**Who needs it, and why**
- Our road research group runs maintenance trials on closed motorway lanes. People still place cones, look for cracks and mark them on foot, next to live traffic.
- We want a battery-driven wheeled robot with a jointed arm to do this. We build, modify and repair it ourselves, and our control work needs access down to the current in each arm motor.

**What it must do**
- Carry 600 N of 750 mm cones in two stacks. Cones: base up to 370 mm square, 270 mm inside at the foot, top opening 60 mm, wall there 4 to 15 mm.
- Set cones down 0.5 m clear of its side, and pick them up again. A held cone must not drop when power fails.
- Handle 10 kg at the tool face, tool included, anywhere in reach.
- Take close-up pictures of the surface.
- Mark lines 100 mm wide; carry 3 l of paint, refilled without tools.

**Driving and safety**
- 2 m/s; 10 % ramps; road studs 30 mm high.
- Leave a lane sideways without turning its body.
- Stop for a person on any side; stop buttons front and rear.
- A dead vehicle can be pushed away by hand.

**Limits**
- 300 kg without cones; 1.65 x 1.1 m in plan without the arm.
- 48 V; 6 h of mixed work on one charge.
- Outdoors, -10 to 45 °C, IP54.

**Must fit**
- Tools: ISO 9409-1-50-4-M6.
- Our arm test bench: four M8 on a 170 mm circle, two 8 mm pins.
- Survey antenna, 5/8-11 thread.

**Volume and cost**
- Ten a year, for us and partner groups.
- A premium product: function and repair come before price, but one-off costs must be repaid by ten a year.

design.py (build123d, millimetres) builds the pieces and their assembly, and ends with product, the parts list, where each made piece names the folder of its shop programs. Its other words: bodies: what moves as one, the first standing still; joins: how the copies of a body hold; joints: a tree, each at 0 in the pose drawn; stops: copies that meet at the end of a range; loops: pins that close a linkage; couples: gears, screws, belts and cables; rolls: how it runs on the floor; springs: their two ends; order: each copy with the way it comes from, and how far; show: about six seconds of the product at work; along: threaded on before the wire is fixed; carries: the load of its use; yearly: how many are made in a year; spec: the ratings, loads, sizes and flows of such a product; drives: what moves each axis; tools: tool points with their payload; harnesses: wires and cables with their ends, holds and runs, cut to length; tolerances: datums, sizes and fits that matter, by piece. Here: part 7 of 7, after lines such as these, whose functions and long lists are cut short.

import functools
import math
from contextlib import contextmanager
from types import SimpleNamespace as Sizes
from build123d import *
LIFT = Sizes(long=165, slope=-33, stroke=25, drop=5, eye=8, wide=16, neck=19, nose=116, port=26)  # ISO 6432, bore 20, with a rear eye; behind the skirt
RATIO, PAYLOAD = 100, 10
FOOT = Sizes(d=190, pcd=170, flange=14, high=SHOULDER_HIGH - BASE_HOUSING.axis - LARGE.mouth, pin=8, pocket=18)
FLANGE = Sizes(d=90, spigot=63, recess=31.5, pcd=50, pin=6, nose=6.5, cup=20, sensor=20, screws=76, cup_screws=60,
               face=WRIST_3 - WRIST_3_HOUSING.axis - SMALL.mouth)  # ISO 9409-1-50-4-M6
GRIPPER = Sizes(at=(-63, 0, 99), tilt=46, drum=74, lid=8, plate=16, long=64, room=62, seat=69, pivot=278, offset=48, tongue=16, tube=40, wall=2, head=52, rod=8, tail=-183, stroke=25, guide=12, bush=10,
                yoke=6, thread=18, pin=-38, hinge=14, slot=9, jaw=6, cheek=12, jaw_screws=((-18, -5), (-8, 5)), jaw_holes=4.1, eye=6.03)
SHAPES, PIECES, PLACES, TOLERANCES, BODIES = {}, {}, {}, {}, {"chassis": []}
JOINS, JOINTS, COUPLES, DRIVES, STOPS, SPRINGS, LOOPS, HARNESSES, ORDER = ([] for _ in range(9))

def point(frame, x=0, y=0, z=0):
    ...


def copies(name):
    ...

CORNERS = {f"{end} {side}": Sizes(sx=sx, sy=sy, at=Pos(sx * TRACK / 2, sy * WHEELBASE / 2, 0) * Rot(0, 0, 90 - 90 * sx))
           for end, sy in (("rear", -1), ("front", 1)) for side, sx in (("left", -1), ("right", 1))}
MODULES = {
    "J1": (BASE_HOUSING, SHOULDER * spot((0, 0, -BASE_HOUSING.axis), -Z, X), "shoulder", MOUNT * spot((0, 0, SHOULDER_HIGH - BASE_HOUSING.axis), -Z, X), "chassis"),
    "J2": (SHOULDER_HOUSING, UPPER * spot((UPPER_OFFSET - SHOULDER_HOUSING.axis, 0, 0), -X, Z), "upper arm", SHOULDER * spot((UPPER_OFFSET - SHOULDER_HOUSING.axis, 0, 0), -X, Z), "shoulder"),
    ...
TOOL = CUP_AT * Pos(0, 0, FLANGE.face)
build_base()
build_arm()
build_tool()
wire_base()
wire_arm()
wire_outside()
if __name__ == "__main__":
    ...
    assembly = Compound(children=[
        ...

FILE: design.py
        *copies("Cap screw M6x20, thread lock"),  # Cap screw M6x20, thread lock
        *copies("Countersunk screw M6x20, thread lock"),  # Countersunk screw M6x20, thread lock
        *copies("Gauge axle"),  # Gauge axle
        *copies("Gauge wheel"),  # Gauge wheel
        *copies("Hub shield"),  # Hub shield
        *copies("Axle collar"),  # Axle collar
        *copies("Cap screw M8x45, thread lock"),  # Cap screw M8x45, thread lock
        *copies("Shoulder screw 10x30, thread lock"),  # Shoulder screw 10x30, thread lock
        *copies("Shoulder screw 8x16, thread lock"),  # Shoulder screw 8x16, thread lock
        *copies("Link"),  # Link
        *copies("Shoulder screw 10x10, thread lock"),  # Shoulder screw 10x10, thread lock
        *copies("Corner plate"),  # Corner plate
        *copies("Electronics plate"),  # Electronics plate
        *copies("Standoff M3x18"),  # Standoff M3x18
        *copies("Power board"),  # Power board
        *copies("Cap screw M3x6, thread lock"),  # Cap screw M3x6, thread lock
        *copies("Grommet for 5 mm"),  # Grommet for 5 mm
        *copies("Computer"),  # Computer
        *copies("Cap screw M4x8, thread lock"),  # Cap screw M4x8, thread lock
        *copies("Router"),  # Router
        *copies("Safety unit"),  # Safety unit
        *copies("Inertial unit"),  # Inertial unit
        *copies("Arm controller"),  # Arm controller
        *copies("Converter"),  # Converter
        *copies("Contactor"),  # Contactor
        *copies("Cap screw M5x12, thread lock"),  # Cap screw M5x12, thread lock
        *copies("Panel module"),  # Panel module
        *copies("Brake chopper"),  # Brake chopper
        *copies("Standby battery"),  # Standby battery
        *copies("Brake board"),  # Brake board
        *copies("Grommet for 4 mm"),  # Grommet for 4 mm
        *copies("Tie mount"),  # Tie mount
        *copies("Servo drive"),  # Servo drive
        *copies("Rear cover"),  # Rear cover
        *copies("Status light"),  # Status light
        *copies("Left seam cord"),  # Left seam cord
        *copies("Left nose cord"),  # Left nose cord
        *copies("Right seam cord"),  # Right seam cord
        *copies("Right nose cord"),  # Right nose cord
        *copies("Stop disc"),  # Stop disc
        *copies("Emergency stop button"),  # Emergency stop button
        *copies("Panel nut M22"),  # Panel nut M22
        *copies("Panel gasket"),  # Panel gasket
        *copies("Control panel"),  # Control panel
        *copies("Cable gland M16 on 5"),  # Cable gland M16 on 5
        *copies("Pod gasket"),  # Pod gasket
        *copies("Ethernet port"),  # Ethernet port
        *copies("USB port"),  # USB port
        *copies("Mode selector"),  # Mode selector
        *copies("Panel nut M16"),  # Panel nut M16
        *copies("Green button"),  # Green button
        *copies("Blue button"),  # Blue button
        *copies("Orange button"),  # Orange button
        *copies("Key switch"),  # Key switch
        *copies("Charge socket"),  # Charge socket
        *copies("Battery meter"),  # Battery meter
        *copies("Service port"),  # Service port
        *copies("Pilot lamp"),  # Pilot lamp
        *copies("Panel nut M8"),  # Panel nut M8
        *copies("Blank plug"),  # Blank plug
        *copies("Camera pod"),  # Camera pod
        *copies("Insert M4x6"),  # Insert M4x6
        *copies("Dome camera"),  # Dome camera
        *copies("Cap screw M4x16, thread lock"),  # Cap screw M4x16, thread lock
        *copies("Front cover"),  # Front cover
        *copies("Right cover"),  # Right cover
        *copies("Side recess"),  # Side recess
        *copies("Sill"),  # Sill
        *copies("Button screw M5x10, thread lock"),  # Button screw M5x10, thread lock
        *copies("Side pad"),  # Side pad
        *copies("Left cover"),  # Left cover
        *copies("Mast clamp"),  # Mast clamp
        *copies("Cap screw M5x65, thread lock"),  # Cap screw M5x65, thread lock
        *copies("Mast"),  # Mast
        *copies("Mast collar"),  # Mast collar
        *copies("Mast bush"),  # Mast bush
        *copies("Antenna stud"),  # Antenna stud
        *copies("GNSS antenna"),  # GNSS antenna
        *copies("Cap screw M5x10, thread lock"),  # Cap screw M5x10, thread lock
        *copies("Scanner bracket"),  # Scanner bracket
        *copies("Scanner hood"),  # Scanner hood
        *copies("Laser scanner"),  # Laser scanner
        *copies("Laser scanner window"),  # Laser scanner window
        *copies("Cap screw M4x12, thread lock"),  # Cap screw M4x12, thread lock
        *copies("Button screw M3x8, thread lock"),  # Button screw M3x8, thread lock
        *copies("Scanner stop plug"),  # Scanner stop plug
        *copies("Scanner network plug"),  # Scanner network plug
        *copies("Button screw M5x12, thread lock"),  # Button screw M5x12, thread lock
        *copies("Post bracket"),  # Post bracket
        *copies("Post foot"),  # Post foot
        *copies("Front post"),  # Front post
        *copies("Roof"),  # Roof
        *copies("Hatch gasket"),  # Hatch gasket
        *copies("Roof gasket"),  # Roof gasket
        *copies("Roof spacer"),  # Roof spacer
        *copies("Compressor"),  # Compressor
        *copies("Radio antenna"),  # Radio antenna
        *copies("Valve island"),  # Valve island
        *copies("Push-in fitting 8"),  # Push-in fitting 8
        *copies("Push-in fitting 6"),  # Push-in fitting 6
        *copies("Air regulator"),  # Air regulator
        *copies("Pressure gauge"),  # Pressure gauge
        *copies("Paint regulator"),  # Paint regulator
        *copies("Conduit gland"),  # Conduit gland
        *copies("Panel nut M25"),  # Panel nut M25
        *copies("Cable gland M16 on 6"),  # Cable gland M16 on 6
        *copies("Cable gland M12 on 2.8"),  # Cable gland M12 on 2.8
        *copies("Cable gland M16 on 10"),  # Cable gland M16 on 10
        *copies("Cap screw M8x16, thread lock"),  # Cap screw M8x16, thread lock
        *copies("Pedestal foot"),  # Pedestal foot
        *copies("Pedestal column"),  # Pedestal column
        *copies("Pedestal head"),  # Pedestal head
        *copies("Cap screw M8x30, thread lock"),  # Cap screw M8x30, thread lock
        *copies("Arm adapter"),  # Arm adapter
        *copies("Dowel 8x20"),  # Dowel 8x20
        *copies("Cable hook"),  # Cable hook
        *copies("Cross rail"),  # Cross rail
        *copies("Cap screw M6x10, thread lock"),  # Cap screw M6x10, thread lock
        *copies("Box front half"),  # Box front half
        *copies("Hood fan"),  # Hood fan
        *copies("Hood fan rotor"),  # Hood fan rotor
        *copies("Cap screw M4x35, thread lock"),  # Cap screw M4x35, thread lock
        *copies("Nut M4, thread lock"),  # Nut M4, thread lock
        *copies("Box rear half"),  # Box rear half
        *copies("Paint pot"),  # Paint pot
        *copies("Thumb screw M5x10"),  # Thumb screw M5x10
        *copies("Belly door"),  # Belly door
        *copies("Leg cover"),  # Leg cover
        *copies("Hatch"),  # Hatch
        *copies("Hatch spacer"),  # Hatch spacer
        *copies("Deck cleat"),  # Deck cleat
        *copies("Button screw M6x25, thread lock"),  # Button screw M6x25, thread lock
        *copies("Deck runner"),  # Deck runner
        *copies("Under plate"),  # Under plate
        *copies("Lower deck"),  # Lower deck
        *copies("Countersunk screw M6x35, thread lock"),  # Countersunk screw M6x35, thread lock
        *copies("Deck spacer"),  # Deck spacer
        *copies("Upper deck"),  # Upper deck
        *copies("Cross fin"),  # Cross fin
        *copies("Long fin"),  # Long fin
        *copies("Deck handle"),  # Deck handle
        *copies("Countersunk screw M6x30, thread lock"),  # Countersunk screw M6x30, thread lock
        *copies("Cap screw M6x35, thread lock"),  # Cap screw M6x35, thread lock
        *copies("Arm foot"),  # Arm foot
        *copies("Cap screw M8x70, thread lock"),  # Cap screw M8x70, thread lock
        *copies("Base housing"),  # Base housing
        *copies("Large stator"),  # Large stator
        *copies("Large windings"),  # Large windings
        *copies("Large reducer housing"),  # Large reducer housing
        *copies("Large reducer output"),  # Large reducer output
        *copies("Large wave generator"),  # Large wave generator
        *copies("Large rotor shaft"),  # Large rotor shaft
        *copies("Large rotor"),  # Large rotor
        *copies("Large seam ring"),  # Large seam ring
        *copies("Large joint seal"),  # Large joint seal
        *copies("Large output flange"),  # Large output flange
        *copies("Large cable tube"),  # Large cable tube
        *copies("Large bus bung"),  # Large bus bung
        *copies("Large bearing outer ring"),  # Large bearing outer ring
        *copies("Large bearing inner ring"),  # Large bearing inner ring
        *copies("Large end shield"),  # Large end shield
        *copies("Lead bush 7"),  # Lead bush 7
        *copies("Brake solenoid"),  # Brake solenoid
        *copies("Brake pin"),  # Brake pin
        *copies("Cap screw M3x5, thread lock"),  # Cap screw M3x5, thread lock
        *copies("Cap screw M3x12, thread lock"),  # Cap screw M3x12, thread lock
        *copies("Large brake tolerance ring"),  # Large brake tolerance ring
        *copies("Large brake star"),  # Large brake star
        *copies("Large motor encoder ring"),  # Large motor encoder ring
        *copies("Large tube bearing outer ring"),  # Large tube bearing outer ring
        *copies("Large tube bearing inner ring"),  # Large tube bearing inner ring
        *copies("Large output encoder ring"),  # Large output encoder ring
        *copies("Large mouth bush"),  # Large mouth bush
        *copies("Large joint board"),  # Large joint board
        *copies("Encoder read head"),  # Encoder read head
        *copies("Standoff M3x45"),  # Standoff M3x45
        *copies("Countersunk screw M5x12, thread lock"),  # Countersunk screw M5x12, thread lock
        *copies("Seam band 140x13"),  # Seam band 140x13
        *copies("Shoulder housing"),  # Shoulder housing
        *copies("Standoff M3x35"),  # Standoff M3x35
        *copies("Upper arm tube"),  # Upper arm tube
        *copies("Upper arm nut ring"),  # Upper arm nut ring
        *copies("Conduit holder 1"),  # Conduit holder 1
        *copies("Upper arm trim ring"),  # Upper arm trim ring
        *copies("Seam band 119x13"),  # Seam band 119x13
        *copies("Elbow housing"),  # Elbow housing
        *copies("Medium stator"),  # Medium stator
        *copies("Medium windings"),  # Medium windings
        *copies("Medium reducer housing"),  # Medium reducer housing
        *copies("Medium reducer output"),  # Medium reducer output
        *copies("Medium wave generator"),  # Medium wave generator
        *copies("Medium rotor shaft"),  # Medium rotor shaft
        *copies("Cap screw M3x8, thread lock"),  # Cap screw M3x8, thread lock
        *copies("Medium rotor"),  # Medium rotor
        *copies("Medium seam ring"),  # Medium seam ring
        *copies("Medium joint seal"),  # Medium joint seal
        *copies("Medium output flange"),  # Medium output flange
        *copies("Medium cable tube"),  # Medium cable tube
        *copies("Medium bus bung"),  # Medium bus bung
        *copies("Cap screw M4x10, thread lock"),  # Cap screw M4x10, thread lock
        *copies("Medium bearing outer ring"),  # Medium bearing outer ring
        *copies("Medium bearing inner ring"),  # Medium bearing inner ring
        *copies("Medium end shield"),  # Medium end shield
        *copies("Lead bush 4"),  # Lead bush 4
        *copies("Cap screw M3x10, thread lock"),  # Cap screw M3x10, thread lock
        *copies("Medium brake tolerance ring"),  # Medium brake tolerance ring
        *copies("Medium brake star"),  # Medium brake star
        *copies("Medium motor encoder ring"),  # Medium motor encoder ring
        *copies("Medium tube bearing outer ring"),  # Medium tube bearing outer ring
        *copies("Medium tube bearing inner ring"),  # Medium tube bearing inner ring
        *copies("Medium output encoder ring"),  # Medium output encoder ring
        *copies("Medium mouth bush"),  # Medium mouth bush
        *copies("Medium joint board"),  # Medium joint board
        *copies("Elbow knuckle"),  # Elbow knuckle
        *copies("Countersunk screw M4x10, thread lock"),  # Countersunk screw M4x10, thread lock
        *copies("Seam band 118x11"),  # Seam band 118x11
        *copies("Forearm tube"),  # Forearm tube
        *copies("Forearm nut ring"),  # Forearm nut ring
        *copies("Conduit holder 2"),  # Conduit holder 2
        *copies("Conduit holder 3"),  # Conduit holder 3
        *copies("Forearm trim ring"),  # Forearm trim ring
        *copies("Countersunk screw M4x12, thread lock"),  # Countersunk screw M4x12, thread lock
        *copies("Seam band 88x13"),  # Seam band 88x13
        *copies("Wrist 1 housing"),  # Wrist 1 housing
        *copies("Small stator"),  # Small stator
        *copies("Small windings"),  # Small windings
        *copies("Small reducer housing"),  # Small reducer housing
        *copies("Small reducer output"),  # Small reducer output
        *copies("Small wave generator"),  # Small wave generator
        *copies("Small rotor shaft"),  # Small rotor shaft
        *copies("Small rotor"),  # Small rotor
        *copies("Small seam ring"),  # Small seam ring
        *copies("Small joint seal"),  # Small joint seal
        *copies("Small output flange"),  # Small output flange
        *copies("Small cable tube"),  # Small cable tube
        *copies("Small bus bung"),  # Small bus bung
        *copies("Small bearing outer ring"),  # Small bearing outer ring
        *copies("Small bearing inner ring"),  # Small bearing inner ring
        *copies("Small end shield"),  # Small end shield
        *copies("Small brake tolerance ring"),  # Small brake tolerance ring
        *copies("Small brake star"),  # Small brake star
        *copies("Small motor encoder ring"),  # Small motor encoder ring
        *copies("Small tube bearing outer ring"),  # Small tube bearing outer ring
        *copies("Small tube bearing inner ring"),  # Small tube bearing inner ring
        *copies("Small output encoder ring"),  # Small output encoder ring
        *copies("Small mouth bush"),  # Small mouth bush
        *copies("Small joint board"),  # Small joint board
        *copies("Standoff M3x15"),  # Standoff M3x15
        *copies("Wrist 2 housing"),  # Wrist 2 housing
        *copies("Countersunk screw M3x8, thread lock"),  # Countersunk screw M3x8, thread lock
        *copies("Seam band 88x8"),  # Seam band 88x8
        *copies("Wrist 3 housing"),  # Wrist 3 housing
        *copies("Wrist cup"),  # Wrist cup
        *copies("Force sensor"),  # Force sensor
        *copies("Tool flange"),  # Tool flange
        *copies("Large cap gasket"),  # Large cap gasket
        *copies("Large cap"),  # Large cap
        *copies("Sealing washer M3"),  # Sealing washer M3
        *copies("Medium cap gasket"),  # Medium cap gasket
        *copies("Medium cap"),  # Medium cap
        *copies("Small cap gasket"),  # Small cap gasket
        *copies("Small cap"),  # Small cap
        *copies("Conduit saddle"),  # Conduit saddle
        *copies("Camera plate"),  # Camera plate
        *copies("Wrist camera"),  # Wrist camera
        *copies("Tie post"),  # Tie post
        *copies("Tool changer"),  # Tool changer
        *copies("Dowel 6x20"),  # Dowel 6x20
        *copies("Gripper body"),  # Gripper body
        *copies("Insert M5x8"),  # Insert M5x8
        *copies("Cylinder plate"),  # Cylinder plate
        *copies("Rod guide"),  # Rod guide
        *copies("Drum lid"),  # Drum lid
        *copies("Cylinder nut"),  # Cylinder nut
        *copies("Air cylinder"),  # Air cylinder
        *copies("Piston rod"),  # Piston rod
        *copies("Push rod"),  # Push rod
        *copies("Yoke"),  # Yoke
        *copies("Release knob"),  # Release knob
        *copies("Silencer"),  # Silencer
        *copies("Rod bush"),  # Rod bush
        *copies("Clevis"),  # Clevis
        *copies("Gripper tube"),  # Gripper tube
        *copies("Gripper head"),  # Gripper head
        *copies("Moving jaw"),  # Moving jaw
        *copies("Fixed jaw"),  # Fixed jaw
        *copies("Dowel 6x24"),  # Dowel 6x24
        *copies("Button screw M4x30, thread lock"),  # Button screw M4x30, thread lock
        *copies("Dowel 8x16"),  # Dowel 8x16
        *copies("Tool plate"),  # Tool plate
        *copies("Countersunk screw M5x16, thread lock"),  # Countersunk screw M5x16, thread lock
        *copies("Set screw M8x16, thread lock"),  # Set screw M8x16, thread lock
    ])

steered = lambda angle: {f"steer {tag}": angle for tag in CORNERS}
posed = lambda *angles: dict(zip(MODULES, angles))
product = {
    "name": "Road maintenance mobile manipulator",
    "yearly": 10,
    "pieces": PIECES, "bodies": BODIES, "joins": JOINS, "joints": JOINTS, "stops": STOPS, "loops": LOOPS, "couples": COUPLES, "springs": SPRINGS,
    "drives": DRIVES, "harnesses": HARNESSES, "order": ORDER, "tolerances": TOLERANCES,
    "tools": [{"on": "Tool flange-1", "at": point(TOOL), "payload_kg": PAYLOAD}],
    "rolls": {"along": [0, 1, 0], "wheels": [[f"wheel {tag}", c.tyre] for tag, c in CORNERS.items()] + [["gauge wheel", "Gauge wheel-1"]]},
    "carries": [{"on": ["Upper deck-1"], "newtons": 600}],  # two stacks of cones
    "spec": {"grams": 240000,
             # watts, the mean over a shift: electronics and fans 155, drives' logic 25, brakes and arm solenoids 33, traction 45, arm 140, compressor 32; run_hours: on nine tenths of the battery
             "volts": 48, "watts": 430, "run_hours": 6, "ip": 54,
             "use": "vehicle, outdoor", "celsius": [-10, 45], "mates": [["Tool flange-1", f"PCD {FLANGE.pcd}"], ["Arm foot-1", f"PCD {FOOT.pcd}"]]},
    "show": [{"move": {"roll": 900, **posed(80, -49, 17, 118, -137, -160)}, "seconds": 1.5},
             {"move": posed(80, -50, 28, 128, -137, -160), "seconds": 0.3},
             {"move": {"grip": -GRIPPER.stroke}, "seconds": 0.4},
             {"move": posed(80, -45, -2, 103, -137, -160), "seconds": 0.4},
             {"move": posed(78, -17, -74, 59, -137, -160), "seconds": 0.6},
             {"move": posed(40, 14, -43, 122, -137, -160), "seconds": 0.8},
             {"move": posed(40, 34, -24, 160, -137, -160), "seconds": 0.7},
             {"move": {"grip": 0}, "seconds": 0.4},
             {"move": {"marker lift": LIFT.stroke - LIFT.drop, **posed(40, 26, -22, 154, -137, -160)}, "seconds": 0.5},
             {"move": {**posed(0, 0, 0, 0, 0, 0), **steered(90)}, "seconds": 1.5}],
}
